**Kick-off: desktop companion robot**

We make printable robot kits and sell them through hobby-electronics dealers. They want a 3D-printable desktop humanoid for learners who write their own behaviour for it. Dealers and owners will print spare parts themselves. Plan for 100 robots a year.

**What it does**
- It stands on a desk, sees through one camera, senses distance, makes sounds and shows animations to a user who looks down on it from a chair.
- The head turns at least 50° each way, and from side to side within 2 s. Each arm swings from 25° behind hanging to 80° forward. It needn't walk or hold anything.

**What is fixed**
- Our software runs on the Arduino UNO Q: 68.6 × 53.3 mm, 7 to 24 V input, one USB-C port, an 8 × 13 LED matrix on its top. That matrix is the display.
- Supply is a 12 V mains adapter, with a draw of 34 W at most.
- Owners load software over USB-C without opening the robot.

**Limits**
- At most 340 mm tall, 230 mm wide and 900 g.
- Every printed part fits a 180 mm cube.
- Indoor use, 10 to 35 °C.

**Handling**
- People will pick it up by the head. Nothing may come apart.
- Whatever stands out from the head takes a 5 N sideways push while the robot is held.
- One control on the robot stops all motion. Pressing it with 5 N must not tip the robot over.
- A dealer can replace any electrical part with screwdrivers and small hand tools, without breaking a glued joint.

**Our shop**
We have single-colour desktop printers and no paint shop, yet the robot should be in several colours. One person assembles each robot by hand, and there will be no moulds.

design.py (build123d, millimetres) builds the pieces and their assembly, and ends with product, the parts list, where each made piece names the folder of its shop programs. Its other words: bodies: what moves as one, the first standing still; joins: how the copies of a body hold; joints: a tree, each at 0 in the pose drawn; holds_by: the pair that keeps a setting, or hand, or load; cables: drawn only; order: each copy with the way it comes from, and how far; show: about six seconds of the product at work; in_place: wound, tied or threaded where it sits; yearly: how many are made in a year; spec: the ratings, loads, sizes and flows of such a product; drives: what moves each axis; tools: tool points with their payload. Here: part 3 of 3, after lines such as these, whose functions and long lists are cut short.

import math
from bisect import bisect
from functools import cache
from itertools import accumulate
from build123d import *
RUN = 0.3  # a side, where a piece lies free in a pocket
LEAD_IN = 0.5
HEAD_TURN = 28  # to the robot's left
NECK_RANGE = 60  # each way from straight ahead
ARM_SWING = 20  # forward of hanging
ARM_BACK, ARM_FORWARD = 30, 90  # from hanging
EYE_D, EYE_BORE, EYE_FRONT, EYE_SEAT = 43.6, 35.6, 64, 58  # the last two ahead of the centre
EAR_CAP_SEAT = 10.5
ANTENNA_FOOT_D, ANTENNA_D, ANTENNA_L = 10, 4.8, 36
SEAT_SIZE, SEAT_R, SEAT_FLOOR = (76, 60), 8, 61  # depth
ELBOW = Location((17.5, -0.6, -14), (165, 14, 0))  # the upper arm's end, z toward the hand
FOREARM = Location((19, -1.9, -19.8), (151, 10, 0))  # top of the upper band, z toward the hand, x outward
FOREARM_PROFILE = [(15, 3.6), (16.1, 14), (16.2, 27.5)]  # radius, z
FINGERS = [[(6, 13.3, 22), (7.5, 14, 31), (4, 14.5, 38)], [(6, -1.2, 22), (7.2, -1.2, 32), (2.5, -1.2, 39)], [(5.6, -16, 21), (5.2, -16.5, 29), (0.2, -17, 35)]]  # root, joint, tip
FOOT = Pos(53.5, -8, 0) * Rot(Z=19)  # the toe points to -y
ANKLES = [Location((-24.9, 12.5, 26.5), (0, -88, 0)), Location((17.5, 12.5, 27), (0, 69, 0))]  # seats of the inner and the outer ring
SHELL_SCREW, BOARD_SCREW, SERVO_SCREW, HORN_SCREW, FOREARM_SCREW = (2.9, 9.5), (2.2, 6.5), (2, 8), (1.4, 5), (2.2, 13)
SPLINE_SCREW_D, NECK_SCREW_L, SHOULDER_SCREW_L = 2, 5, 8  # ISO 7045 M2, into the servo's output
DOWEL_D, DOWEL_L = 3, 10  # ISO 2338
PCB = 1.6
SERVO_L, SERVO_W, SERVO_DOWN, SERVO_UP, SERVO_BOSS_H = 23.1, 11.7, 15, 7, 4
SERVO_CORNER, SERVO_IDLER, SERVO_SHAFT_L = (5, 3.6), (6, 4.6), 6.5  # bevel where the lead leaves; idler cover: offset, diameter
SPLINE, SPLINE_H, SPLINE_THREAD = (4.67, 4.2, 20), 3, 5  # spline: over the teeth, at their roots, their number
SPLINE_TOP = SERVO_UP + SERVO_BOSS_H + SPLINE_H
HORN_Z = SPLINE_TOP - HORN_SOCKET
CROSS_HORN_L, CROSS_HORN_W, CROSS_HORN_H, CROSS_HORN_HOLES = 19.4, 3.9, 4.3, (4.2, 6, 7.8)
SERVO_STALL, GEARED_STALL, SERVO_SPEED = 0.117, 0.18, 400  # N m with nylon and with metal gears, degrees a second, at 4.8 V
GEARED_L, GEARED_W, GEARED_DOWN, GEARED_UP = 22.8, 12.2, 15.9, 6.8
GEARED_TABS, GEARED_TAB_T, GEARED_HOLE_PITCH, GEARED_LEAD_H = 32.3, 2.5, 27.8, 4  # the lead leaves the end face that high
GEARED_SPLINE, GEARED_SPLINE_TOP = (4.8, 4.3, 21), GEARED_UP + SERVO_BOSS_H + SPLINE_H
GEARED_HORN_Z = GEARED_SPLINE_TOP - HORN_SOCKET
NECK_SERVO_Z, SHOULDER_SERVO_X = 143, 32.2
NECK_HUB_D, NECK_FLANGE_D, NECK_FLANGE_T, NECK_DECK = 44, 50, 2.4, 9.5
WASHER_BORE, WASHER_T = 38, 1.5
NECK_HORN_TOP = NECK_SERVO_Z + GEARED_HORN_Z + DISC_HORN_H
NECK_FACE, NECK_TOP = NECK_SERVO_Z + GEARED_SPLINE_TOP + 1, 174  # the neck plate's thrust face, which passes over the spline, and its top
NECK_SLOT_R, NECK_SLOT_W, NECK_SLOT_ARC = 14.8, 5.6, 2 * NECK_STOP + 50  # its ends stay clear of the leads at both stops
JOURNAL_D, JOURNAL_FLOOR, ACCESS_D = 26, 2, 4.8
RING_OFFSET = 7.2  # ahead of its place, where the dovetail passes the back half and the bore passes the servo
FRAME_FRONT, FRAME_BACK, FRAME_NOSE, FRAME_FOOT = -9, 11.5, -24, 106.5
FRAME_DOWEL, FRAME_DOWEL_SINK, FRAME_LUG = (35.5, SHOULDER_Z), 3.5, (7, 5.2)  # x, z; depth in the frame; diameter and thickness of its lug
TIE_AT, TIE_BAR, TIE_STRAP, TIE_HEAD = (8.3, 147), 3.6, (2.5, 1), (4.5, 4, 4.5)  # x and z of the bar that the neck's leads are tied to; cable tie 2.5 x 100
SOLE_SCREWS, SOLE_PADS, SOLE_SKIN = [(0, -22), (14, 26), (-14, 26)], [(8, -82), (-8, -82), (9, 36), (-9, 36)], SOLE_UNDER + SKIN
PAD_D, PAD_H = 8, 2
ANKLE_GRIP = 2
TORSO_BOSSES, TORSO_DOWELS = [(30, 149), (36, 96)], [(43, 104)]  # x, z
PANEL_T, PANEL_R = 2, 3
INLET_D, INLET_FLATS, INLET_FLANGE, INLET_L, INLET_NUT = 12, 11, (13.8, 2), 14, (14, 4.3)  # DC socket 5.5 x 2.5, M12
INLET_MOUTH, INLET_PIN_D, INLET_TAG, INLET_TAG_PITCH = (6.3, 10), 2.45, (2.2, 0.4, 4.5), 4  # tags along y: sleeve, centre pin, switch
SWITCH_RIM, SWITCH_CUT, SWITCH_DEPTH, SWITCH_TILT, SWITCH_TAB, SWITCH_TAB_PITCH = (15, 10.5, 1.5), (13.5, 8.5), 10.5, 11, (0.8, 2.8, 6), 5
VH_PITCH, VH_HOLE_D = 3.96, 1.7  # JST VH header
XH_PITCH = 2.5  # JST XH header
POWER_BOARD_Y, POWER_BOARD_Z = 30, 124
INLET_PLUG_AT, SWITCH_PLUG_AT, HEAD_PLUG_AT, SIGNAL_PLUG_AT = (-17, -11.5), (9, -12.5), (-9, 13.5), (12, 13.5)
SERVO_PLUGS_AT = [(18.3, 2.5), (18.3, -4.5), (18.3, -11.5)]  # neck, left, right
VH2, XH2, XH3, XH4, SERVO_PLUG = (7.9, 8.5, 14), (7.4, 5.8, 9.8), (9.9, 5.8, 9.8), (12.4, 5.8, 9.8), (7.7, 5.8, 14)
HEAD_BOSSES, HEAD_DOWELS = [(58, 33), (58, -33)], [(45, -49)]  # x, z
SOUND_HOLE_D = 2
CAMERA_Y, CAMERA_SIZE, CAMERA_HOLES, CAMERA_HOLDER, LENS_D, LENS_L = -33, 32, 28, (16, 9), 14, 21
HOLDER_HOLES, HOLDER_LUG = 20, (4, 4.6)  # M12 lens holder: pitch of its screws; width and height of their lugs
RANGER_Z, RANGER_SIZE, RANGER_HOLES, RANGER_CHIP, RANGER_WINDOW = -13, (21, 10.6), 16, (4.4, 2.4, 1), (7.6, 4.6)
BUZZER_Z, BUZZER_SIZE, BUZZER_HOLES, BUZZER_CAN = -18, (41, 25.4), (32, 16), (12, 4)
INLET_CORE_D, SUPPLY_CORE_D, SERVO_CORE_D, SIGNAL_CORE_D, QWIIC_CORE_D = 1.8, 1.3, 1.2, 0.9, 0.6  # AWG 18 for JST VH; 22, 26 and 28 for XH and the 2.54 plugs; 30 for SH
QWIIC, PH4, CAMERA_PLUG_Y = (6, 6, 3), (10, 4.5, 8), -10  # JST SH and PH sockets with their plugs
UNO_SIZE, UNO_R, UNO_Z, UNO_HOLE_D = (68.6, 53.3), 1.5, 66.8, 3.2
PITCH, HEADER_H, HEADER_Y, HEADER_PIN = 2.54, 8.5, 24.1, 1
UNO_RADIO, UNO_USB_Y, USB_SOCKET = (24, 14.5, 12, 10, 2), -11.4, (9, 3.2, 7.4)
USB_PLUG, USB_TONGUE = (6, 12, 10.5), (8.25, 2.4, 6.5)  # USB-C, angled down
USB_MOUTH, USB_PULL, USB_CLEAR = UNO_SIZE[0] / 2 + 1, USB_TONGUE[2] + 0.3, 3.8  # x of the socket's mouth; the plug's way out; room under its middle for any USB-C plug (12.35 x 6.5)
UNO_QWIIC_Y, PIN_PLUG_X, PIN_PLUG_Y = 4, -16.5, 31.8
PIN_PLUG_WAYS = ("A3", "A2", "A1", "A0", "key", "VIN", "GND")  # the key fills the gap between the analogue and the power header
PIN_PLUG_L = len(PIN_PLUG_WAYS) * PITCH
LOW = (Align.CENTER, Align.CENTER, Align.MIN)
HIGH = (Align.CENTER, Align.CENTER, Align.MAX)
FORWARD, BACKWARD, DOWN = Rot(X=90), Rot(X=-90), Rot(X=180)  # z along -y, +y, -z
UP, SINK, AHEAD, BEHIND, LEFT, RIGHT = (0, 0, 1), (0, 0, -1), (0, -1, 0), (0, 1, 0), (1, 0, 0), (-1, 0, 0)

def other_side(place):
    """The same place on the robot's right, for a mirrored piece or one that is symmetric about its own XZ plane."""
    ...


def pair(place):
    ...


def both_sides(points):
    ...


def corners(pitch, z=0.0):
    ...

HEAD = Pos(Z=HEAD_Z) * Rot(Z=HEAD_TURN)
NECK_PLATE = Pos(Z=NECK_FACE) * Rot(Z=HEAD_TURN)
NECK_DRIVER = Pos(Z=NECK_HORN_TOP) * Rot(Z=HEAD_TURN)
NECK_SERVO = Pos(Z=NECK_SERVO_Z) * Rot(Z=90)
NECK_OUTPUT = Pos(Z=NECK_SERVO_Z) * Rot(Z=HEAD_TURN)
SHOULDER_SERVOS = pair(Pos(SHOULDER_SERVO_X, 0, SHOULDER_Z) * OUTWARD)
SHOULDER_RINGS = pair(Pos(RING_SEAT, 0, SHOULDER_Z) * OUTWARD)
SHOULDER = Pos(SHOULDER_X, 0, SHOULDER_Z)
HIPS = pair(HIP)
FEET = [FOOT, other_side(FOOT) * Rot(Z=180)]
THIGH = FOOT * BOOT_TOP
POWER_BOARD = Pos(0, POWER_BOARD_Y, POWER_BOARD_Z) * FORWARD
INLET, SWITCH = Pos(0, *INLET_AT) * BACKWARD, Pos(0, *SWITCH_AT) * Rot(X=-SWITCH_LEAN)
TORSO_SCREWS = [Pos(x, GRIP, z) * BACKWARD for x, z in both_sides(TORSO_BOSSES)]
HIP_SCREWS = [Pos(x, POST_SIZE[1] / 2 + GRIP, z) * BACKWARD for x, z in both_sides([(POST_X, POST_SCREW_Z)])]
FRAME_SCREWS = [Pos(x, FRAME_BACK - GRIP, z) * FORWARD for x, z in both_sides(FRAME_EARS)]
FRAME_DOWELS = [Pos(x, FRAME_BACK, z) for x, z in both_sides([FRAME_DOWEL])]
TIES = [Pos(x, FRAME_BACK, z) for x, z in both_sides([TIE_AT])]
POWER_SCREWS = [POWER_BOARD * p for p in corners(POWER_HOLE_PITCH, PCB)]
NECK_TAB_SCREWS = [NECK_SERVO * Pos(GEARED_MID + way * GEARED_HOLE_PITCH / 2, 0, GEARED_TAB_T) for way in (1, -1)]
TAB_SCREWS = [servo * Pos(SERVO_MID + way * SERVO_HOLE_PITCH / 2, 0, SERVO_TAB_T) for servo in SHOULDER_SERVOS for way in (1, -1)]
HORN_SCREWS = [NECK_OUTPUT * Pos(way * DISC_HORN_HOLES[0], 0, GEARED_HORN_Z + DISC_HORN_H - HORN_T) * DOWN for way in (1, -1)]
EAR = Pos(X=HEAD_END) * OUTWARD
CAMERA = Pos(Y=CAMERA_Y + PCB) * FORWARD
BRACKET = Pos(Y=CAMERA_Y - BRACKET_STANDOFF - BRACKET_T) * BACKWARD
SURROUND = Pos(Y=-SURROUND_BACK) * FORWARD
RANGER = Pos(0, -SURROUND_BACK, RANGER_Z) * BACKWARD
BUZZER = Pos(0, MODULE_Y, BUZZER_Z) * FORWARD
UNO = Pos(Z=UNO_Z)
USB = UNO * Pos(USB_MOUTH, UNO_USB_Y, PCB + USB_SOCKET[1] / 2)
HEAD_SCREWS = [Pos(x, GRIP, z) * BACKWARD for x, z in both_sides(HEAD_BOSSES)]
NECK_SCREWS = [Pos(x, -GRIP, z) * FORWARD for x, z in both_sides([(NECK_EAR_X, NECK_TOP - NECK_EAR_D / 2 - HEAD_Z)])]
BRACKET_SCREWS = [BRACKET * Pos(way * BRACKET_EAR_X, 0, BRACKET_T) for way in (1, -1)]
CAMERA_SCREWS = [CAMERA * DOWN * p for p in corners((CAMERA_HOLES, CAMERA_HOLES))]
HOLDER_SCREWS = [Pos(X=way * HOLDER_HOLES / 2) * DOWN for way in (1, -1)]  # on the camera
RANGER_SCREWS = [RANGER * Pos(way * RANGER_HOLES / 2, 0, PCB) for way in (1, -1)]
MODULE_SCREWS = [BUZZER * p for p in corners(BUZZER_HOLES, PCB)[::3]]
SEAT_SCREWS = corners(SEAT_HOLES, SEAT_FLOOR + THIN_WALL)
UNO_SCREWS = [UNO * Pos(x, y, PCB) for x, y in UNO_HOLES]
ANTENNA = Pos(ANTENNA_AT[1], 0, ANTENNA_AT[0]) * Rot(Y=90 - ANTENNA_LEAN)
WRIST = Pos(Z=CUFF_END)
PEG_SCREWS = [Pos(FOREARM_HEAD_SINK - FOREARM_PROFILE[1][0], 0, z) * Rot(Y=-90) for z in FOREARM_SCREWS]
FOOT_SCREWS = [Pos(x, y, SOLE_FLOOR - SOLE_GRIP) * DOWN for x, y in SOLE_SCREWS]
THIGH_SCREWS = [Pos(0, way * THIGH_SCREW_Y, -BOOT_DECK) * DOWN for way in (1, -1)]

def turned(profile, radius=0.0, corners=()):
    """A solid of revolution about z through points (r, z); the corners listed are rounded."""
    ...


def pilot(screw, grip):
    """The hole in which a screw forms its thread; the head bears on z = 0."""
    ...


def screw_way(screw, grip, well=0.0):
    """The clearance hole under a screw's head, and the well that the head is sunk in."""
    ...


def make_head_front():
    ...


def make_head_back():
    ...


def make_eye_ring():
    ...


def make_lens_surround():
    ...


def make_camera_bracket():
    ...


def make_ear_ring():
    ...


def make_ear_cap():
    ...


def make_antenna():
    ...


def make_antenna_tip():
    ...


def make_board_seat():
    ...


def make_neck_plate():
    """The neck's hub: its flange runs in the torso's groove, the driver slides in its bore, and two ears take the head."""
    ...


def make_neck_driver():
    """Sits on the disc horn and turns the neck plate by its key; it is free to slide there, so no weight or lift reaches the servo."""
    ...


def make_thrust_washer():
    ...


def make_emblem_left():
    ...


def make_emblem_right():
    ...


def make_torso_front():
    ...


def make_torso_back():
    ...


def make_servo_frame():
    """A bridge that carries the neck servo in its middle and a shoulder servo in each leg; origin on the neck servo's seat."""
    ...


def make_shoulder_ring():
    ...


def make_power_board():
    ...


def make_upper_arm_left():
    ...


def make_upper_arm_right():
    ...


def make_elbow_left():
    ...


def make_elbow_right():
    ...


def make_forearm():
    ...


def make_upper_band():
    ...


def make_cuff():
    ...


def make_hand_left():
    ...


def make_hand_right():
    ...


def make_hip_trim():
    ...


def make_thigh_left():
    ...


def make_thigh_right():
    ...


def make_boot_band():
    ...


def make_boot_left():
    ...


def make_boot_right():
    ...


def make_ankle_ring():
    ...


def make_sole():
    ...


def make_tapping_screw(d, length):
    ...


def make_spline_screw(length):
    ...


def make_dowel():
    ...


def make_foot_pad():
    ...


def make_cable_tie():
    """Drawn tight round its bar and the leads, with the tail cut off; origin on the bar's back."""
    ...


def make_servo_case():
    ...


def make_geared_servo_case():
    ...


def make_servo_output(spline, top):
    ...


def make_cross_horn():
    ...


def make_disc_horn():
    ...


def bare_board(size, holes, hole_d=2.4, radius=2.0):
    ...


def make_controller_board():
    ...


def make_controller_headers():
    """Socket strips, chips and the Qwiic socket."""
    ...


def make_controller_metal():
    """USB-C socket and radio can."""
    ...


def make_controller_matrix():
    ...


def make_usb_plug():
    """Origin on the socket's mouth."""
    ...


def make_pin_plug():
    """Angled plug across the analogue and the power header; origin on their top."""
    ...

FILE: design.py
def make_camera_board():
    with BuildPart() as camera:
        add(bare_board((CAMERA_SIZE, CAMERA_SIZE), corners((CAMERA_HOLES, CAMERA_HOLES))))
        with Locations(*HOLDER_SCREWS):
            add(screw_way(HORN_SCREW, PCB), mode=Mode.SUBTRACT)
        with Locations((0, CAMERA_PLUG_Y, 0)):
            Box(*PH4, align=HIGH)
    return camera.part


def make_camera_lens():
    r, top = LENS_D / 2, PCB + LENS_L
    with BuildPart() as lens:
        with Locations((0, 0, PCB)):
            Box(CAMERA_HOLDER[0], *CAMERA_HOLDER, align=LOW)
        with BuildSketch(Plane.XY.offset(PCB)):
            SlotCenterToCenter(HOLDER_HOLES, HOLDER_LUG[0])
        extrude(amount=HOLDER_LUG[1])
        with Locations(*HOLDER_SCREWS):
            add(pilot(HORN_SCREW, PCB), mode=Mode.SUBTRACT)
        add(turned([(0, PCB), (r - 1, PCB), (r - 1, top - 5), (r, top - 5), (r, top - LEAD_IN), (r - LEAD_IN, top), (r - 1.5, top), (r / 2, top - 1.2), (r / 4, top - 0.7), (0, top - 0.6)]))
    return lens.part


def make_distance_sensor():
    """The chip looks along -z."""
    with BuildPart() as sensor:
        add(bare_board(RANGER_SIZE, both_sides([(RANGER_HOLES / 2, 0)])))
        Box(*RANGER_CHIP, align=HIGH)
        with Locations((0, (RANGER_SIZE[1] - QWIIC[1]) / 2, PCB)):
            Box(*QWIIC, align=LOW)
    return sensor.part


def make_buzzer():
    with BuildPart() as buzzer:
        add(bare_board(BUZZER_SIZE, corners(BUZZER_HOLES)))
        with Locations((0, 0, PCB)):
            Cylinder(BUZZER_CAN[0] / 2, BUZZER_CAN[1], align=LOW)
            with GridLocations(BUZZER_SIZE[0] - QWIIC[0], 0, 2, 1):
                Box(*QWIIC, align=LOW)
        with Locations((0, 0, PCB + BUZZER_CAN[1])):
            Hole(SOUND_HOLE_D / 2, 1)
    return buzzer.part


def make_connector(length, width, high):
    """A shrouded header with its keyed plug in it, as one block without pins"""
    with BuildPart() as connector:
        Box(length, width, 0.7 * high, align=LOW)
        Box(length - 1, width - 1, high, align=LOW)
        with Locations((0, width / 2 - LEAD_IN, 0)):
            Box(length / 3, 2 * LEAD_IN, high, align=LOW)
    return connector.part


def make_inlet_body():
    with BuildPart() as inlet:
        Cylinder(INLET_D / 2, INLET_L, align=HIGH)
        Box(INLET_D, INLET_FLATS, 2 * INLET_L, mode=Mode.INTERSECT)
        Cylinder(INLET_FLANGE[0] / 2, INLET_FLANGE[1], align=LOW)
        chamfer(inlet.edges().group_by(Axis.Z)[-1], LEAD_IN)
        with Locations((0, 0, INLET_FLANGE[1])):
            Cylinder(INLET_MOUTH[0] / 2, INLET_MOUTH[1], align=HIGH, mode=Mode.SUBTRACT)
        with Locations((0, 0, INLET_FLANGE[1] - INLET_MOUTH[1])):
            Cylinder(INLET_PIN_D / 2, INLET_MOUTH[1] - 1, align=LOW)
        with Locations((0, 0, -INLET_L)):
            with GridLocations(0, INLET_TAG_PITCH, 1, 3):
                Box(*INLET_TAG, align=HIGH)
    return inlet.part


def make_inlet_nut():
    with BuildPart() as nut:
        with BuildSketch(Plane.XY.offset(-PANEL_T)):
            RegularPolygon(INLET_NUT[0] / 2, 6, major_radius=False)
            Circle(INLET_D / 2 + 0.02, mode=Mode.SUBTRACT)
        extrude(amount=-INLET_NUT[1])
    return nut.part

def make_switch_housing():
    length, width = (v - RUN for v in SWITCH_CUT)
    with BuildPart() as housing:
        Box(*SWITCH_RIM, align=LOW)
        fillet(housing.edges().filter_by(Axis.Z), 1)
        Box(length, width, SWITCH_DEPTH, align=HIGH)
        with BuildSketch(Plane.XZ):  # snap wedges
            Polygon((length / 2, -PANEL_T), (length / 2, -0.65 * SWITCH_DEPTH), (length / 2 + 0.7, -PANEL_T), align=None)
            mirror(about=Plane.YZ)
        extrude(amount=width / 4, both=True)
        with Locations((0, 0, -4)):
            Box(length - 2, width - 1.4, SWITCH_DEPTH, align=LOW, mode=Mode.SUBTRACT)
        with Locations(Pos(Z=SWITCH_RIM[2] / 2) * FORWARD):
            Cylinder(0.65, width - LEAD_IN, mode=Mode.SUBTRACT)
        with Locations(*[(x, 0, -SWITCH_DEPTH) for x in (0, SWITCH_TAB_PITCH)]):
            Box(*SWITCH_TAB, align=HIGH)
    return housing.part


def make_switch_rocker():
    """Origin on its pivot."""
    r = SWITCH_CUT[0] / 2 - 1.3
    rise = 1 + r * math.tan(math.radians(SWITCH_TILT))
    with BuildPart() as rocker:
        with BuildSketch(Plane.XZ):
            Circle(r)
            Polygon((0, 1), (-r, rise), (-r, -2), (r, -2), (r, rise), align=None, mode=Mode.INTERSECT)
        extrude(amount=SWITCH_CUT[1] / 2 - 1, both=True)
        with Locations(FORWARD):
            Cylinder(0.6, SWITCH_CUT[1] - 0.9)
    return rocker.part


# ================================================================ assembly
if __name__ == "__main__":
    shell_screw, board_screw, servo_screw, horn_screw, forearm_screw = (make_tapping_screw(*size) for size in (SHELL_SCREW, BOARD_SCREW, SERVO_SCREW, HORN_SCREW, FOREARM_SCREW))
    servo_case, servo_output, cross_horn, dowel, foot_pad = make_servo_case(), make_servo_output(SPLINE, SPLINE_TOP), make_cross_horn(), make_dowel(), make_foot_pad()
    ear_ring, ear_cap, antenna, antenna_tip = make_ear_ring(), make_ear_cap(), make_antenna(), make_antenna_tip()
    shoulder_ring, forearm, upper_band, cuff = make_shoulder_ring(), make_forearm(), make_upper_band(), make_cuff()
    hip_trim, boot_band, ankle_ring, sole = make_hip_trim(), make_boot_band(), make_ankle_ring(), make_sole()
    shoulder_screw, servo_plug = make_spline_screw(SHOULDER_SCREW_L), make_connector(*SERVO_PLUG)
    cable_tie = make_cable_tie()
    ears, forearms, ankles = pair(EAR), pair(SHOULDER * FOREARM), [p for ankle in ANKLES for p in pair(FOOT * ankle)]
    assembly = Compound(children=[
        Location() * make_torso_back(),  # Torso back-1
        Location() * make_torso_front(),  # Torso front-1
        Location() * make_emblem_left(),  # Emblem left-1
        Location() * make_emblem_right(),  # Emblem right-1
        *[Pos(x, -DOWEL_L / 2, z) * BACKWARD * dowel for x, z in both_sides(TORSO_DOWELS)],  # Dowel
        *[p * shell_screw for p in TORSO_SCREWS],  # Torso screw
        *[p * shoulder_ring for p in SHOULDER_RINGS],  # Shoulder ring
        Pos(Z=NECK_FACE - WASHER_T) * make_thrust_washer(),  # Thrust washer-1
        INLET * make_inlet_body(),  # Inlet-1
        INLET * make_inlet_nut(),  # Inlet nut-1
        SWITCH * make_switch_housing(),  # Switch housing-1
        SWITCH * Pos(Z=SWITCH_RIM[2] / 2) * Rot(Y=-SWITCH_TILT) * make_switch_rocker(),  # Switch rocker-1
        POWER_BOARD * make_power_board(),  # Power board-1
        POWER_BOARD * Pos(*INLET_PLUG_AT, PCB) * make_connector(*VH2),  # Inlet plug-1
        POWER_BOARD * Pos(*SWITCH_PLUG_AT, PCB) * make_connector(*XH2),  # Supply plug-1
        POWER_BOARD * Pos(*HEAD_PLUG_AT, PCB) * make_connector(*XH3),  # Head plug-1
        POWER_BOARD * Pos(*SIGNAL_PLUG_AT, PCB) * make_connector(*XH4),  # Signal plug-1
        *[POWER_BOARD * Pos(*at, PCB) * servo_plug for at in SERVO_PLUGS_AT],  # Servo plug
        *[p * board_screw for p in POWER_SCREWS],  # Power board screw
        Pos(Z=NECK_SERVO_Z) * make_servo_frame(),  # Servo frame-1
        *[p * Pos(Y=-FRAME_DOWEL_SINK) * BACKWARD * dowel for p in FRAME_DOWELS],  # Frame dowel
        *[p * shell_screw for p in FRAME_SCREWS],  # Frame screw
        *[p * cable_tie for p in TIES],  # Cable tie
        NECK_SERVO * make_geared_servo_case(),  # Neck servo-1
        NECK_OUTPUT * make_servo_output(GEARED_SPLINE, GEARED_SPLINE_TOP),  # Neck servo output-1
        *[p * servo_case for p in SHOULDER_SERVOS],  # Shoulder servo
        *[p * servo_output for p in SHOULDER_SERVOS],  # Shoulder servo output
        *[p * servo_screw for p in (*NECK_TAB_SCREWS, *TAB_SCREWS)],  # Servo screw
        NECK_OUTPUT * Pos(Z=GEARED_HORN_Z) * make_disc_horn(),  # Disc horn-1
        NECK_DRIVER * make_neck_driver(),  # Neck driver-1
        *[p * horn_screw for p in HORN_SCREWS],  # Horn screw
        Pos(Z=NECK_HORN_TOP) * make_spline_screw(NECK_SCREW_L),  # Neck spline screw-1
        NECK_PLATE * make_neck_plate(),  # Neck plate-1
        *[HEAD * p * shell_screw for p in NECK_SCREWS],  # Neck screw
        HEAD * make_head_back(),  # Head back-1
        HEAD * make_head_front(),  # Head front-1
        *[HEAD * Pos(x, -DOWEL_L / 2, z) * BACKWARD * dowel for x, z in both_sides(HEAD_DOWELS)],  # Dowel
        *[HEAD * p * shell_screw for p in HEAD_SCREWS],  # Head screw
        HEAD * FORWARD * Pos(Z=EYE_SEAT) * make_eye_ring(),  # Eye ring-1
        HEAD * SURROUND * make_lens_surround(),  # Lens surround-1
        HEAD * RANGER * make_distance_sensor(),  # Distance sensor-1
        *[HEAD * p * board_screw for p in RANGER_SCREWS],  # Sensor screw
        HEAD * BRACKET * make_camera_bracket(),  # Camera bracket-1
        *[HEAD * p * shell_screw for p in BRACKET_SCREWS],  # Bracket screw
        HEAD * CAMERA * make_camera_board(),  # Camera board-1
        HEAD * CAMERA * make_camera_lens(),  # Camera lens-1
        *[HEAD * CAMERA * p * horn_screw for p in HOLDER_SCREWS],  # Lens holder screw
        *[HEAD * p * board_screw for p in CAMERA_SCREWS],  # Camera screw
        HEAD * BUZZER * make_buzzer(),  # Buzzer-1
        *[HEAD * p * board_screw for p in MODULE_SCREWS],  # Module screw
        HEAD * Pos(Z=SEAT_FLOOR) * make_board_seat(),  # Board seat-1
        *[HEAD * p * board_screw for p in SEAT_SCREWS],  # Seat screw
        HEAD * UNO * make_controller_board(),  # Controller board-1
        HEAD * UNO * make_controller_headers(),  # Controller headers-1
        HEAD * UNO * make_controller_metal(),  # Controller USB socket-1
        HEAD * UNO * make_controller_matrix(),  # Controller LED matrix-1
        HEAD * USB * make_usb_plug(),  # USB plug-1
        HEAD * UNO * Pos(PIN_PLUG_X, HEADER_Y, PCB + HEADER_H) * make_pin_plug(),  # Pin plug-1
        *[HEAD * p * board_screw for p in UNO_SCREWS],  # Controller screw
        *[HEAD * p * ear_ring for p in ears],  # Ear ring
        *[HEAD * p * Pos(Z=EAR_CAP_SEAT) * ear_cap for p in ears],  # Ear cap
        *[HEAD * p * ANTENNA * antenna for p in ears],  # Antenna
        *[HEAD * p * ANTENNA * Pos(Z=ANTENNA_L) * antenna_tip for p in ears],  # Antenna tip
        *[p * Pos(Z=HORN_Z) * cross_horn for p in SHOULDER_SERVOS],  # Cross horn
        *[p * Pos(Z=HORN_Z + CROSS_HORN_H + JOURNAL_FLOOR) * shoulder_screw for p in SHOULDER_SERVOS],  # Shoulder spline screw
        SHOULDER * make_upper_arm_left(),  # Upper arm left-1
        other_side(SHOULDER) * make_upper_arm_right(),  # Upper arm right-1
        SHOULDER * ELBOW * make_elbow_left(),  # Elbow left-1
        other_side(SHOULDER * ELBOW) * make_elbow_right(),  # Elbow right-1
        *[p * Pos(Z=FOREARM_PROFILE[0][1]) * DOWN * upper_band for p in forearms],  # Upper band
        *[p * forearm for p in forearms],  # Forearm
        *[p * Pos(Z=FOREARM_PROFILE[-1][1]) * cuff for p in forearms],  # Cuff
        *[p * screw * forearm_screw for p in forearms for screw in PEG_SCREWS],  # Forearm screw
        forearms[0] * WRIST * make_hand_left(),  # Hand left-1
        forearms[1] * WRIST * make_hand_right(),  # Hand right-1
        *[p * hip_trim for p in HIPS],  # Hip trim
        THIGH * make_thigh_left(),  # Thigh left-1
        other_side(THIGH) * make_thigh_right(),  # Thigh right-1
        *[p * shell_screw for p in HIP_SCREWS],  # Hip screw
        *[p * boot_band for p in pair(THIGH)],  # Boot band
        FOOT * make_boot_left(),  # Boot left-1
        other_side(FOOT) * make_boot_right(),  # Boot right-1
        *[p * screw * shell_screw for p in pair(THIGH) for screw in THIGH_SCREWS],  # Thigh screw
        *[p * ankle_ring for p in ankles],  # Ankle ring
        *[p * Pos(Z=ANKLE_GRIP) * shell_screw for p in ankles],  # Ankle screw
        *[p * sole for p in FEET],  # Sole
        *[p * screw * shell_screw for p in FEET for screw in FOOT_SCREWS],  # Sole screw
        *[p * Pos(x, y, PAD_H) * foot_pad for p in FEET for x, y in SOLE_PADS],  # Foot pad
    ])


# ================================================================ product
def point(place, *at):
    return [round(v, 3) for v in (place * Pos(*at) if at else place).position]


def way(place, *along):
    """A direction of that place on the floor; its z if none is given."""
    return [round(v, 5) for v in ((place * Pos(*(along or (0, 0, 1)))).position - place.position).normalized()]


def copies(name, *numbers):
    return [f"{name}-{n}" for n in (range(1, numbers[0] + 1) if len(numbers) == 1 else range(numbers[0], numbers[1] + 1))]


def put(names, place, *along, travel=30):
    return {"put": [names] if isinstance(names, str) else names, "from": way(place, *along), "travel": travel}


def moves(place, *steps):
    """Straight moves along that place's axes, on the floor."""
    return [[round(v, 3) for v in (place * Pos(*step)).position - place.position] for step in steps]


def lead(d, colours, *legs):
    """A lead, core by core. Each leg is a body, a place on it and stations: point, direction, the way the cores lie side by side, their pitch."""
    def station(k, on, place, at, along, across=(0, 0, 0), pitch=d):
        return [on, point(place, *(Vector(at) + Vector(across) * pitch * (k - (len(colours) - 1) / 2))), way(place, *along)]

    return [{"d": d, "finish": f"{colour} plastic", "through": [station(k, on, place, *s) for on, place, *stations in legs for s in stations]} for k, colour in enumerate(colours)]


def made(names, material, finish):
    return {name: {"folder": name.lower().replace(" ", "_"), "material": material, "finish": finish} for name in names}


def screws(names, size, finish="zinc steel"):
    return {name: {"bought": f"TAPPING {size[0]}x{size[1]}", "finish": finish} for name in names}


def unit(name, material, finish, grams, **more):
    return {"bought": name, "material": material, "finish": finish, "grams": grams, **more}


WHITE, BLUE, BLACK, GREY = "#f2f1ee plastic", "#1262ea plastic", "black plastic", "#8b8a88 plastic"
NYLON_SERVO = f"hobby servo micro 9 g, nylon gears, {SERVO_STALL} N m, 4.8 to 6 V"
GEARED_SERVO = f"hobby servo micro 13 g, metal gears, {GEARED_STALL} N m, 4.8 to 6 V"
CONTROLLER = "Arduino UNO Q controller with 8 x 13 LED matrix, 15 W, 7 to 24 V at VIN"
CAMERA_UNIT = "USB camera module 32 x 32 with M12 lens, 5 V 1 W"
DC_SOCKET = "DC power jack for a 5.5 x 2.5 plug, M12 neck, solder tags, 5 A"
ROCKER = "snap-in rocker switch KCD11, on-off, 3 A"
SPLINE_THREADS, GEARED_THREADS = ([{"male": False, "d": SPLINE_SCREW_D, "pitch": 0.4, "from": [0, 0, top], "to": [0, 0, top - SPLINE_THREAD]}] for top in (SPLINE_TOP, GEARED_SPLINE_TOP))
SUPPLY_CORES, QWIIC_CORES = ("red", "black"), ("black", "red", "blue", "yellow")
SIDES = [(1, "left"), (2, "right")]
ON_FLOOR = Location()


def arm_copies(n, side):
    return [*(f"{name}-{n}" for name in ("Shoulder servo output", "Cross horn", "Shoulder spline screw", "Upper band", "Forearm", "Cuff")),
            *(f"{name} {side}-1" for name in ("Upper arm", "Elbow", "Hand")), *copies("Forearm screw", 2 * n - 1, 2 * n)]


def arm_steps(n, side):
    elbow, lower, servo = pair(SHOULDER * ELBOW)[n - 1], pair(SHOULDER * FOREARM)[n - 1], SHOULDER_SERVOS[n - 1]
    steps = [{"put": [f"Elbow {side}-1"]}, put(f"Upper band-{n}", lower), put(f"Forearm-{n}", lower), put(f"Cuff-{n}", lower), put(f"Hand {side}-1", lower),
             put(copies("Forearm screw", 2 * n - 1, 2 * n), lower * PEG_SCREWS[0]), put(f"Upper arm {side}-1", elbow, *SINK), put(f"Cross horn-{n}", servo, *SINK)]
    return [{"group": f"{side} arm", "steps": steps}, put(f"@{side} arm", servo), put(f"Shoulder spline screw-{n}", servo, travel=60)]


def leg_steps(n, side):
    thigh, hip = pair(THIGH)[n - 1], HIPS[n - 1]
    steps = [{"put": [f"Boot {side}-1"]}]
    for k, ankle in enumerate(ANKLES):
        steps += [put(f"Ankle {piece}-{2 * k + n}", pair(FOOT * ankle)[n - 1], travel=15) for piece in ("ring", "screw")]
    steps += [put(f"Boot band-{n}", thigh), put(f"Thigh {side}-1", thigh), put(copies("Thigh screw", 2 * n - 1, 2 * n), thigh, *SINK, travel=50), put(f"Hip trim-{n}", hip, *SINK, travel=40),
              put(f"Sole-{n}", ON_FLOOR, *SINK), put(copies("Sole screw", 3 * n - 2, 3 * n), ON_FLOOR, *SINK), put(copies("Foot pad", 4 * n - 3, 4 * n), ON_FLOOR, *SINK)]
    return [{"group": f"{side} leg", "steps": steps}, put(f"@{side} leg", ON_FLOOR, *SINK, travel=50), put(f"Hip screw-{n}", ON_FLOOR, *BEHIND, travel=45)]


def servo_steps(case, output, place, first):
    return [put([case, output], place), put(copies("Servo screw", first, first + 1), place)]


def ear_steps(n):
    ear = HEAD * pair(EAR)[n - 1]
    steps = [{"put": [f"Ear ring-{n}"]}, put(f"Ear cap-{n}", ear), put(f"Antenna-{n}", ear * ANTENNA), put(f"Antenna tip-{n}", ear * ANTENNA)]
    return [{"group": f"ear {n}", "steps": steps}, put(f"@ear {n}", ear)]


def board_plug(at, size, along, across=LEFT, pitch=PITCH):
    """The leg of a lead at its plug on the power board."""
    return "torso", POWER_BOARD, ((*at, PCB + size[2]), along, across, pitch)


def through_neck(at, size, side, pitch=XH_PITCH):
    """From a plug up to its tie on the servo frame and through the neck plate's slot, then a free loop to the neck axis, where it only twists."""
    tie, slot = (side * TIE_AT[0], FRAME_BACK + SUPPLY_CORE_D / 2), (side * 4.5, NECK_SLOT_R - 1)
    up = [((*tie, TIE_AT[1] - 2), UP, LEFT), ((*tie, TIE_AT[1] + 1), UP, LEFT), ((*slot, NECK_FACE), UP, LEFT), ((*slot, NECK_TOP + 1), UP, LEFT)]
    return board_plug(at, size, UP, LEFT, pitch), ("torso", ON_FLOOR, *up), ("head", HEAD, ((side * 3, 0, -18), UP, LEFT))


def to_pin_plug(first, last):
    """The leg of a lead up through the head to those ways of the pin plug."""
    x = PIN_PLUG_X - PIN_PLUG_L / 2 + PITCH * (PIN_PLUG_WAYS.index(first) + PIN_PLUG_WAYS.index(last) + 1) / 2
    return "head", HEAD, ((x, 12, 36), (0, 1, 2), LEFT), ((x, PIN_PLUG_Y, SEAT_FLOOR - 5), UP, LEFT), ((x, PIN_PLUG_Y, UNO_Z + PCB), UP, LEFT, PITCH)


def servo_lead(n, *stations):
    """From a servo's case to its plug, which it reaches behind the left shoulder servo: 0 is the neck's, from the end face; 1 and 2 are the shoulders', from the bevel."""
    at, along = ((SERVO_W / 2 - 1, 0, SERVO_CORNER[1] - SERVO_DOWN - 0.8), SINK) if n else ((GEARED_W / 2, 0, GEARED_LEAD_H - GEARED_DOWN), LEFT)
    case = ("torso", [NECK_SERVO, *SHOULDER_SERVOS][n], (at, along, (0, (-1, -1, 1)[n], 0)))
    near = [((SERVO_PLUGS_AT[n][0] - 7.5, 8.6, POWER_BOARD_Z + SERVO_PLUGS_AT[n][1]), LEFT, AHEAD)] if n else []
    return lead(SERVO_CORE_D, ("#6b3d1e", "red", "orange"), case, ("torso", ON_FLOOR, *stations, *near), board_plug(SERVO_PLUGS_AT[n], SERVO_PLUG, SINK))


product = {
    "name": "Printable desktop companion robot",
    "yearly": 100,
    "pieces": {
        **made(["Torso back", "Torso front", "Head back", "Head front", "Ear cap", "Upper arm left", "Upper arm right", "Forearm", "Boot left", "Boot right"], "PLA", WHITE),
        **made(["Emblem left", "Emblem right", "Shoulder ring", "Eye ring", "Ear ring", "Antenna tip", "Upper band", "Cuff", "Hip trim", "Boot band", "Ankle ring", "Sole"], "PLA", BLUE),
        **made(["Lens surround", "Elbow left", "Elbow right", "Thigh left", "Thigh right"], "PLA", BLACK),
        **made(["Hand left", "Hand right"], "PLA", GREY),
        **made(["Antenna", "Neck plate", "Neck driver"], "PETG", WHITE),
        **made(["Servo frame", "Camera bracket"], "PETG", BLACK),
        **made(["Board seat"], "PETG", BLUE),
        **made(["Thrust washer"], "acetal (POM)", BLACK),
        **made(["Power board"], "FR4", "green"),
        **screws(["Torso screw", "Frame screw", "Neck screw", "Head screw", "Bracket screw", "Hip screw", "Thigh screw", "Sole screw"], SHELL_SCREW),
        **screws(["Power board screw", "Sensor screw", "Camera screw", "Module screw", "Seat screw", "Controller screw"], BOARD_SCREW),
        **screws(["Servo screw"], SERVO_SCREW),
        **screws(["Horn screw", "Lens holder screw"], HORN_SCREW),
        **screws(["Ankle screw"], SHELL_SCREW, "blackened steel"),
        **screws(["Forearm screw"], FOREARM_SCREW, "blackened steel"),
        "Neck spline screw": {"bought": f"ISO7045 M{SPLINE_SCREW_D}x{NECK_SCREW_L}"},
        "Shoulder spline screw": {"bought": f"ISO7045 M{SPLINE_SCREW_D}x{SHOULDER_SCREW_L}", "finish": "blackened steel"},
        **{name: {"bought": f"ISO2338 {DOWEL_D}x{DOWEL_L}"} for name in ("Dowel", "Frame dowel")},
        "Foot pad": {"bought": f"FOOT {PAD_D}x{PAD_H}"},
        "Cable tie": unit("cable tie 2.5 x 100", "PA6", BLACK, 0.1),
        "Neck servo": unit(GEARED_SERVO, "PA6-GF30", BLACK, 12.3),
        "Neck servo output": unit(GEARED_SERVO, "brass", "brass", 0.7, threads=GEARED_THREADS),
        "Shoulder servo": unit(NYLON_SERVO, "ABS", BLACK, 8.9),
        "Shoulder servo output": unit(NYLON_SERVO, "PA6", "white plastic", 0.1, threads=SPLINE_THREADS),
        "Disc horn": unit("servo horn, disc 19.6, 21 teeth", "PA6", "white plastic", 0.5),
        "Cross horn": unit("servo horn, cross 19.4, 20 teeth", "PA6", "white plastic", 0.3),
        "Controller board": unit(CONTROLLER, "FR4", "#0b4fb0 plastic", 17),
        "Controller headers": unit(CONTROLLER, "PBT", BLACK, 7),
        "Controller USB socket": unit(CONTROLLER, "stainless steel 304", "nickel", 1.5),
        "Controller LED matrix": unit(CONTROLLER, "epoxy", "#9cc8ff plastic", 0.3),
        "USB plug": unit("USB-C OTG plug, angled, 5k1 on CC, moulded on the camera lead", "PVC", BLACK, 2),
        "Pin plug": unit("angled pin plug, 7 ways at 2.54, six pins and a key, 3 A", "PBT", BLACK, 1),
        # the plugs of the leads in the head are drawn in one with the modules' sockets
        "Camera board": unit(CAMERA_UNIT, "FR4", "#14502c plastic", 5),
        "Camera lens": unit(CAMERA_UNIT, "ABS", BLACK, 6),
        "Distance sensor": unit("time-of-flight distance sensor module VL53L4CD, I2C, 3.3 V 25 mA", "FR4", BLACK, 1.2),
        "Buzzer": unit("buzzer module 41 x 25.4, I2C, 3.3 V 30 mA", "FR4", "#0b4fb0 plastic", 4.5),
        "Inlet": unit(DC_SOCKET, "PA6-GF30", BLACK, 2.6, threads=[{"male": True, "d": INLET_D, "pitch": 1, "from": [0, 0, -INLET_L], "to": [0, 0, 0]}]),
        "Inlet nut": unit("panel nut M12 x 1", "brass", "nickel", 2.1, threads=[{"male": False, "d": INLET_D, "pitch": 1, "from": [0, 0, -PANEL_T - INLET_NUT[1]], "to": [0, 0, -PANEL_T]}]),
        "Switch housing": unit(ROCKER, "PA6", BLACK, 1.4),
        "Switch rocker": unit(ROCKER, "PA6", BLACK, 0.5),
        "Inlet plug": unit("JST VH connector, 2 ways, header and plug, 10 A", "PA6", "white plastic", 1.2),
        "Supply plug": unit("JST XH connector, 2 ways, header and plug, 3 A", "PA6", "white plastic", 0.5),
        "Head plug": unit("JST XH connector, 3 ways, header and plug, 3 A", "PA6", "white plastic", 0.6),
        "Signal plug": unit("JST XH connector, 4 ways, header and plug, 3 A", "PA6", "white plastic", 0.8),
        "Servo plug": unit("servo connector, 3 ways at 2.54, header and keyed plug, 3 A", "PBT", BLACK, 0.6),
    },
    "bodies": {
        "torso": ["Torso back-1"],
        "head": [*(f"{name}-1" for name in ("Neck servo output", "Disc horn", "Neck driver", "Neck spline screw", "Neck plate", "Head back", "Head front", "Eye ring", "Lens surround", "Distance sensor", "Camera bracket",
                                            "Camera board", "Camera lens", "Buzzer", "Board seat", "Controller board", "Controller headers", "Controller USB socket", "Controller LED matrix", "USB plug", "Pin plug")),
                 *(c for name in ("Horn screw", "Lens holder screw", "Neck screw", "Sensor screw", "Bracket screw", "Module screw", "Ear ring", "Ear cap", "Antenna", "Antenna tip") for c in copies(name, 2)),
                 *(c for name in ("Head screw", "Camera screw", "Seat screw", "Controller screw") for c in copies(name, 4)), *copies("Dowel", 3, 4)],
        **{f"{side} arm": arm_copies(n, side) for n, side in SIDES},
        "rocker": ["Switch rocker-1"],
    },
    "joins": [
        *([f"Emblem {side}-1", "Torso front-1", "glue"] for _, side in SIDES),
        ["Eye ring-1", "Head front-1", "glue"], ["Lens surround-1", "Head front-1", "glue"],
        *([f"Ear ring-{n}", "Head back-1", "glue"] for n, _ in SIDES),
        *([f"{a}-{n}", f"{b}-{n}", "glue"] for n, _ in SIDES for a, b in (("Ear cap", "Ear ring"), ("Antenna", "Ear ring"), ("Antenna tip", "Antenna"), ("Upper band", "Forearm"), ("Cuff", "Forearm"))),
        *([f"Elbow {side}-1", f"Upper arm {side}-1", "glue"] for _, side in SIDES),
        *([f"Boot band-{n}", f"Boot {side}-1", "glue"] for n, side in SIDES),
        *([f"Hip trim-{n}", f"Thigh {side}-1", "glue"] for n, side in SIDES),
        *([f"Foot pad-{k}", f"Sole-{(k + 3) // 4}", "glue"] for k in range(1, 9)),
        # only the headers are soldered; the plugs, drawn in one with them, pull off
        *([plug, "Power board-1", "solder"] for plug in ("Inlet plug-1", "Supply plug-1", "Head plug-1", "Signal plug-1", *copies("Servo plug", 3))),
        ["Switch housing-1", "Torso back-1", "snap"],
        *([tie, "Servo frame-1", "tie"] for tie in copies("Cable tie", 2)),
        # both plugs are held by sprung contacts, and pull off by hand
        ["USB plug-1", "Controller USB socket-1", "press"], ["Pin plug-1", "Controller headers-1", "press"],
    ],
    "joints": [
        {"name": "neck", "type": "hinge", "on": "torso", "moves": "head", "at": [0, 0, NECK_FACE], "axis": [0, 0, 1], "range": [-NECK_RANGE - HEAD_TURN, NECK_RANGE - HEAD_TURN]},
        *({"name": f"{side} shoulder", "type": "hinge", "on": "torso", "moves": f"{side} arm", "at": point(SHOULDER_RINGS[n - 1]), "axis": [-1, 0, 0], "range": [-ARM_BACK - ARM_SWING, ARM_FORWARD - ARM_SWING]} for n, side in SIDES),
        # the rocker is kept at either end by the spring inside the switch
        {"name": "servo switch", "type": "hinge", "on": "torso", "moves": "rocker", "at": point(SWITCH, 0, 0, SWITCH_RIM[2] / 2), "axis": way(SWITCH, 0, 1, 0), "range": [0, 2 * SWITCH_TILT], "holds_by": ["Switch rocker-1", "Switch housing-1"]},
    ],
    # the servos' makers give only the stall torque; a third of it is taken as the steady one
    "drives": [
        {"joint": "neck", "by": ["Neck servo-1", "Neck servo output-1"], "rated": round(GEARED_STALL / 3, 3), "peak": GEARED_STALL, "speed": SERVO_SPEED, "brake": False},
        *({"joint": f"{side} shoulder", "by": [f"Shoulder servo-{n}", f"Shoulder servo output-{n}"], "rated": round(SERVO_STALL / 3, 3), "peak": SERVO_STALL, "speed": SERVO_SPEED, "brake": False} for n, side in SIDES),
    ],
    # the hands are rigid and carry nothing
    "tools": [{"on": f"Hand {side}-1", "at": point(pair(SHOULDER * FOREARM * WRIST)[n - 1], *FINGERS[1][2]), "payload_kg": 0} for n, side in SIDES],
    # Supply: a 12 V 5 A mains adapter with a straight plug, through a heel's eye to the inlet, and from there to J1 of the power board (AWG 18), 2.8 A at most. Any adapter up to 24 V does no harm.
    # Inlet: centre plus; red from the centre pin's tag to J1.1, black from the sleeve's tag to J1.2; the switch's tag stays free.
    # Head rail, 12 V 1.65 A behind the 2.6 A fuse F1: J3, through the neck to VIN and ground of the controller (AWG 22).
    # J3 has three ways, the middle one empty, so that the head's lead and the switch's two-way lead can't be swapped.
    # Camera, 5 V 0.2 A from the controller's USB-C port, which the OTG plug makes source and host; controller and camera take 16 W.
    # Servo rail, 5.2 V 2.2 A at stall from the 3 A converter U1, which takes 1.15 A behind the 1.5 A fuse F2 and starts softly into 1000 uF.
    # Stop: the rocker switch on J2 cuts the servo rail after that capacitor (AWG 22).
    # Servos: driver and potentiometer are inside each; leads on J5 (neck, 0.8 A), J6 and J7 (left and right shoulder, 0.65 A each).
    # Pulses: A0, A1 and A2 of the controller, through the neck to J4; the crimped contacts go into the pin plug once the leads are threaded.
    # Stall: A3 reads the servo rail's current on J4, 1 V an ampere; the controller stops the pulses when it stays high, and the servos go limp.
    # Crossed poles: the transistor Q1 at the inlet blocks them, and no current flows.
    # Sensor rail, 3.3 V 55 mA from the controller's Qwiic socket: I2C to the buzzer, and on to the distance sensor.
    "cables": [
        *lead(INLET_CORE_D, SUPPLY_CORES, ("torso", INLET, ((0, -INLET_TAG_PITCH / 2, -INLET_L - INLET_TAG[2]), SINK, AHEAD, INLET_TAG_PITCH)), ("torso", ON_FLOOR, ((-3, -1, 82), UP, BEHIND), ((-13, 4, 102), (-0.3, 0.2, 1), LEFT)),
              board_plug(INLET_PLUG_AT, VH2, SINK, LEFT, VH_PITCH)),
        *lead(SUPPLY_CORE_D, ("red", "red"), ("torso", SWITCH, ((SWITCH_TAB_PITCH / 2, 0, -SWITCH_DEPTH - SWITCH_TAB[2]), SINK, LEFT, SWITCH_TAB_PITCH)),
              ("torso", ON_FLOOR, *((at, along, LEFT, VH_PITCH) for at, along in (((2.5, 15, 76.5), AHEAD), ((3, 9.5, 82), UP), ((8.5, 13, 105.5), UP)))), board_plug(SWITCH_PLUG_AT, XH2, SINK)),
        *lead(SUPPLY_CORE_D, SUPPLY_CORES, *through_neck(HEAD_PLUG_AT, XH3, -1, 2 * XH_PITCH), to_pin_plug("VIN", "GND")),
        *lead(SIGNAL_CORE_D, ("blue", "white", "yellow", "green"), *through_neck(SIGNAL_PLUG_AT, XH4, 1), to_pin_plug("A3", "A0")),
        *servo_lead(0, ((5.7, 11.3, 129.9), (1, -0.15, -0.3), AHEAD), ((11.4, 9.2, 128), (1, -0.15, -0.3), AHEAD)),
        *servo_lead(1, ((10, -1.5, 128.5), (-0.7, 0, -1), AHEAD), ((4.5, 2.8, 121), (0, 1, -0.5), (0.8, -0.3, -0.5))),
        *servo_lead(2, ((-12, -1, 127), SINK, AHEAD), ((0, 3, 113.5), (1, 0.5, -0.3), AHEAD)),
        *lead(2.6, ["black"], ("head", HEAD * CAMERA, ((0, CAMERA_PLUG_Y, -PH4[2]), SINK)), ("head", HEAD, ((22, 2, -6), LEFT), ((38, -9, 25), UP)),
              ("head", HEAD * USB, ((USB_PLUG[0] / 2, 0, USB_SOCKET[1] / 2 + LEAD_IN - USB_PLUG[2]), UP))),
        *lead(QWIIC_CORE_D, QWIIC_CORES, ("head", HEAD * UNO, ((-UNO_SIZE[0] / 2 - 1.5, UNO_QWIIC_Y, PCB + QWIIC[2] / 2), RIGHT, BEHIND)),
              ("head", HEAD, *(((-41, UNO_QWIIC_Y, z), SINK, BEHIND) for z in (64, 50)), ((-36, 28, -4), SINK, BEHIND)), ("head", HEAD * BUZZER, ((-BUZZER_SIZE[0] / 2, 0, PCB + QWIIC[2] / 2), LEFT, BEHIND))),
        *lead(QWIIC_CORE_D, QWIIC_CORES, ("head", HEAD * BUZZER, ((BUZZER_SIZE[0] / 2, 0, PCB + QWIIC[2] / 2), LEFT, BEHIND)),
              ("head", HEAD, ((30, 20, -22), AHEAD, UP), ((4, -36, -29), AHEAD, LEFT)), ("head", HEAD * RANGER, ((0, RANGER_SIZE[1] / 2, PCB + QWIIC[2] / 2), AHEAD, LEFT))),
    ],
    # each lead is plugged in as soon as its socket is there, and has no step of its own
    "order": [
        {"put": ["Torso back-1"]},
        put("Inlet-1", INLET), put("Inlet nut-1", INLET, *SINK, travel=50), put(["Switch housing-1", "Switch rocker-1"], SWITCH),
        {"group": "power board", "steps": [{"put": ["Power board-1"]}, put(["Inlet plug-1", "Supply plug-1", "Head plug-1", "Signal plug-1", *copies("Servo plug", 3)], POWER_BOARD)]},
        put("@power board", POWER_BOARD, travel=50), put(copies("Power board screw", 4), POWER_BOARD, travel=50),
        {"group": "servos", "steps": [{"put": ["Servo frame-1"]}, *servo_steps("Neck servo-1", "Neck servo output-1", NECK_SERVO, 1),
                                      *(step for n, _ in SIDES for step in servo_steps(f"Shoulder servo-{n}", f"Shoulder servo output-{n}", SHOULDER_SERVOS[n - 1], 2 * n + 1))]},
        put(copies("Frame dowel", 2), FORWARD, travel=50), put("@servos", FORWARD), put(copies("Frame screw", 4), FORWARD, travel=50),

        *({"put": [f"Shoulder ring-{n}"], "path": moves(ON_FLOOR, (0, -RING_OFFSET, 0), (side * 30, 0, 0))} for n, side in ((1, 1), (2, -1))),
        {"put": ["Thrust washer-1"], "path": moves(ON_FLOOR, (0, 0, WASHER_T), (0, -NECK_FLANGE_D - 10, 0))}, put("Neck plate-1", FORWARD, travel=60),
        {"put": copies("Cable tie", 2), "in_place": "tied"}, put(copies("Dowel", 2), FORWARD),
        {"group": "chest", "steps": [{"put": ["Torso front-1"]}, put(["Emblem left-1", "Emblem right-1"], FORWARD)]},
        put("@chest", FORWARD, travel=50), put(copies("Torso screw", 4), BACKWARD, travel=50),
        *(step for n, side in SIDES for step in leg_steps(n, side)),
        *(step for n, side in SIDES for step in arm_steps(n, side)),
        {"group": "neck", "steps": [{"put": ["Neck driver-1"]}, put("Disc horn-1", DOWN), put(copies("Horn screw", 2), DOWN)]},
        put("@neck", ON_FLOOR), put("Neck spline screw-1", ON_FLOOR),
        {"group": "back of head", "steps": [{"put": ["Head back-1"]}, put("Buzzer-1", HEAD * FORWARD, travel=60), put(copies("Module screw", 2), HEAD * FORWARD, travel=60), put(copies("Dowel", 3, 4), HEAD * FORWARD)]},
        put("@back of head", HEAD * BACKWARD, travel=50), put(copies("Neck screw", 2), HEAD * FORWARD, travel=40),
        {"group": "surround", "steps": [{"put": ["Lens surround-1"]}, put("Distance sensor-1", HEAD * BACKWARD), put(copies("Sensor screw", 2), HEAD * BACKWARD)]},
        {"group": "camera module", "steps": [{"put": ["Camera board-1", "Camera lens-1"]}, put(copies("Lens holder screw", 2), HEAD * BACKWARD)]},
        {"group": "camera", "steps": [{"put": ["Camera bracket-1"]}, put("@camera module", HEAD * BACKWARD), put(copies("Camera screw", 4), HEAD * BACKWARD)]},
        {"group": "face", "steps": [{"put": ["Head front-1"]}, put("Eye ring-1", HEAD * FORWARD), put("@surround", HEAD * BACKWARD, travel=70), put("@camera", HEAD * BACKWARD, travel=70), put(copies("Bracket screw", 2), HEAD * BACKWARD, travel=60)]},
        put("@face", HEAD * FORWARD, travel=50), put(copies("Head screw", 4), HEAD * BACKWARD, travel=60),
        put("Board seat-1", ON_FLOOR), put(copies("Seat screw", 4), ON_FLOOR),
        {"group": "controller", "steps": [{"put": ["Controller board-1", "Controller headers-1", "Controller USB socket-1", "Controller LED matrix-1"]}, put("Pin plug-1", ON_FLOOR)]},
        put("@controller", ON_FLOOR), put(copies("Controller screw", 4), ON_FLOOR),
        # the camera's lead is passed up through the face's own slot while the face is open, and its plug waits on the crown
        {"put": ["USB plug-1"], "path": moves(HEAD, (USB_PULL, 0, 0), (0, 0, 20))},
        *(step for n, _ in SIDES for step in ear_steps(n)),
    ],
    "show": [
        {"move": {"neck": -70}, "seconds": 1.2},
        {"move": {"neck": -50, "right shoulder": 65}, "seconds": 1},
        {"move": {"right shoulder": 35}, "seconds": 0.5},
        {"move": {"right shoulder": 65}, "seconds": 0.5},
        {"move": {"neck": 20, "right shoulder": -35, "left shoulder": 65}, "seconds": 1.3},
        {"move": {"neck": -HEAD_TURN, "right shoulder": 65}, "seconds": 1},
        {"move": {"neck": 0, "right shoulder": 0, "left shoulder": 0}, "seconds": 1},
    ],
    "spec": {"grams": 670, "volts": 12, "watts": 34},
}
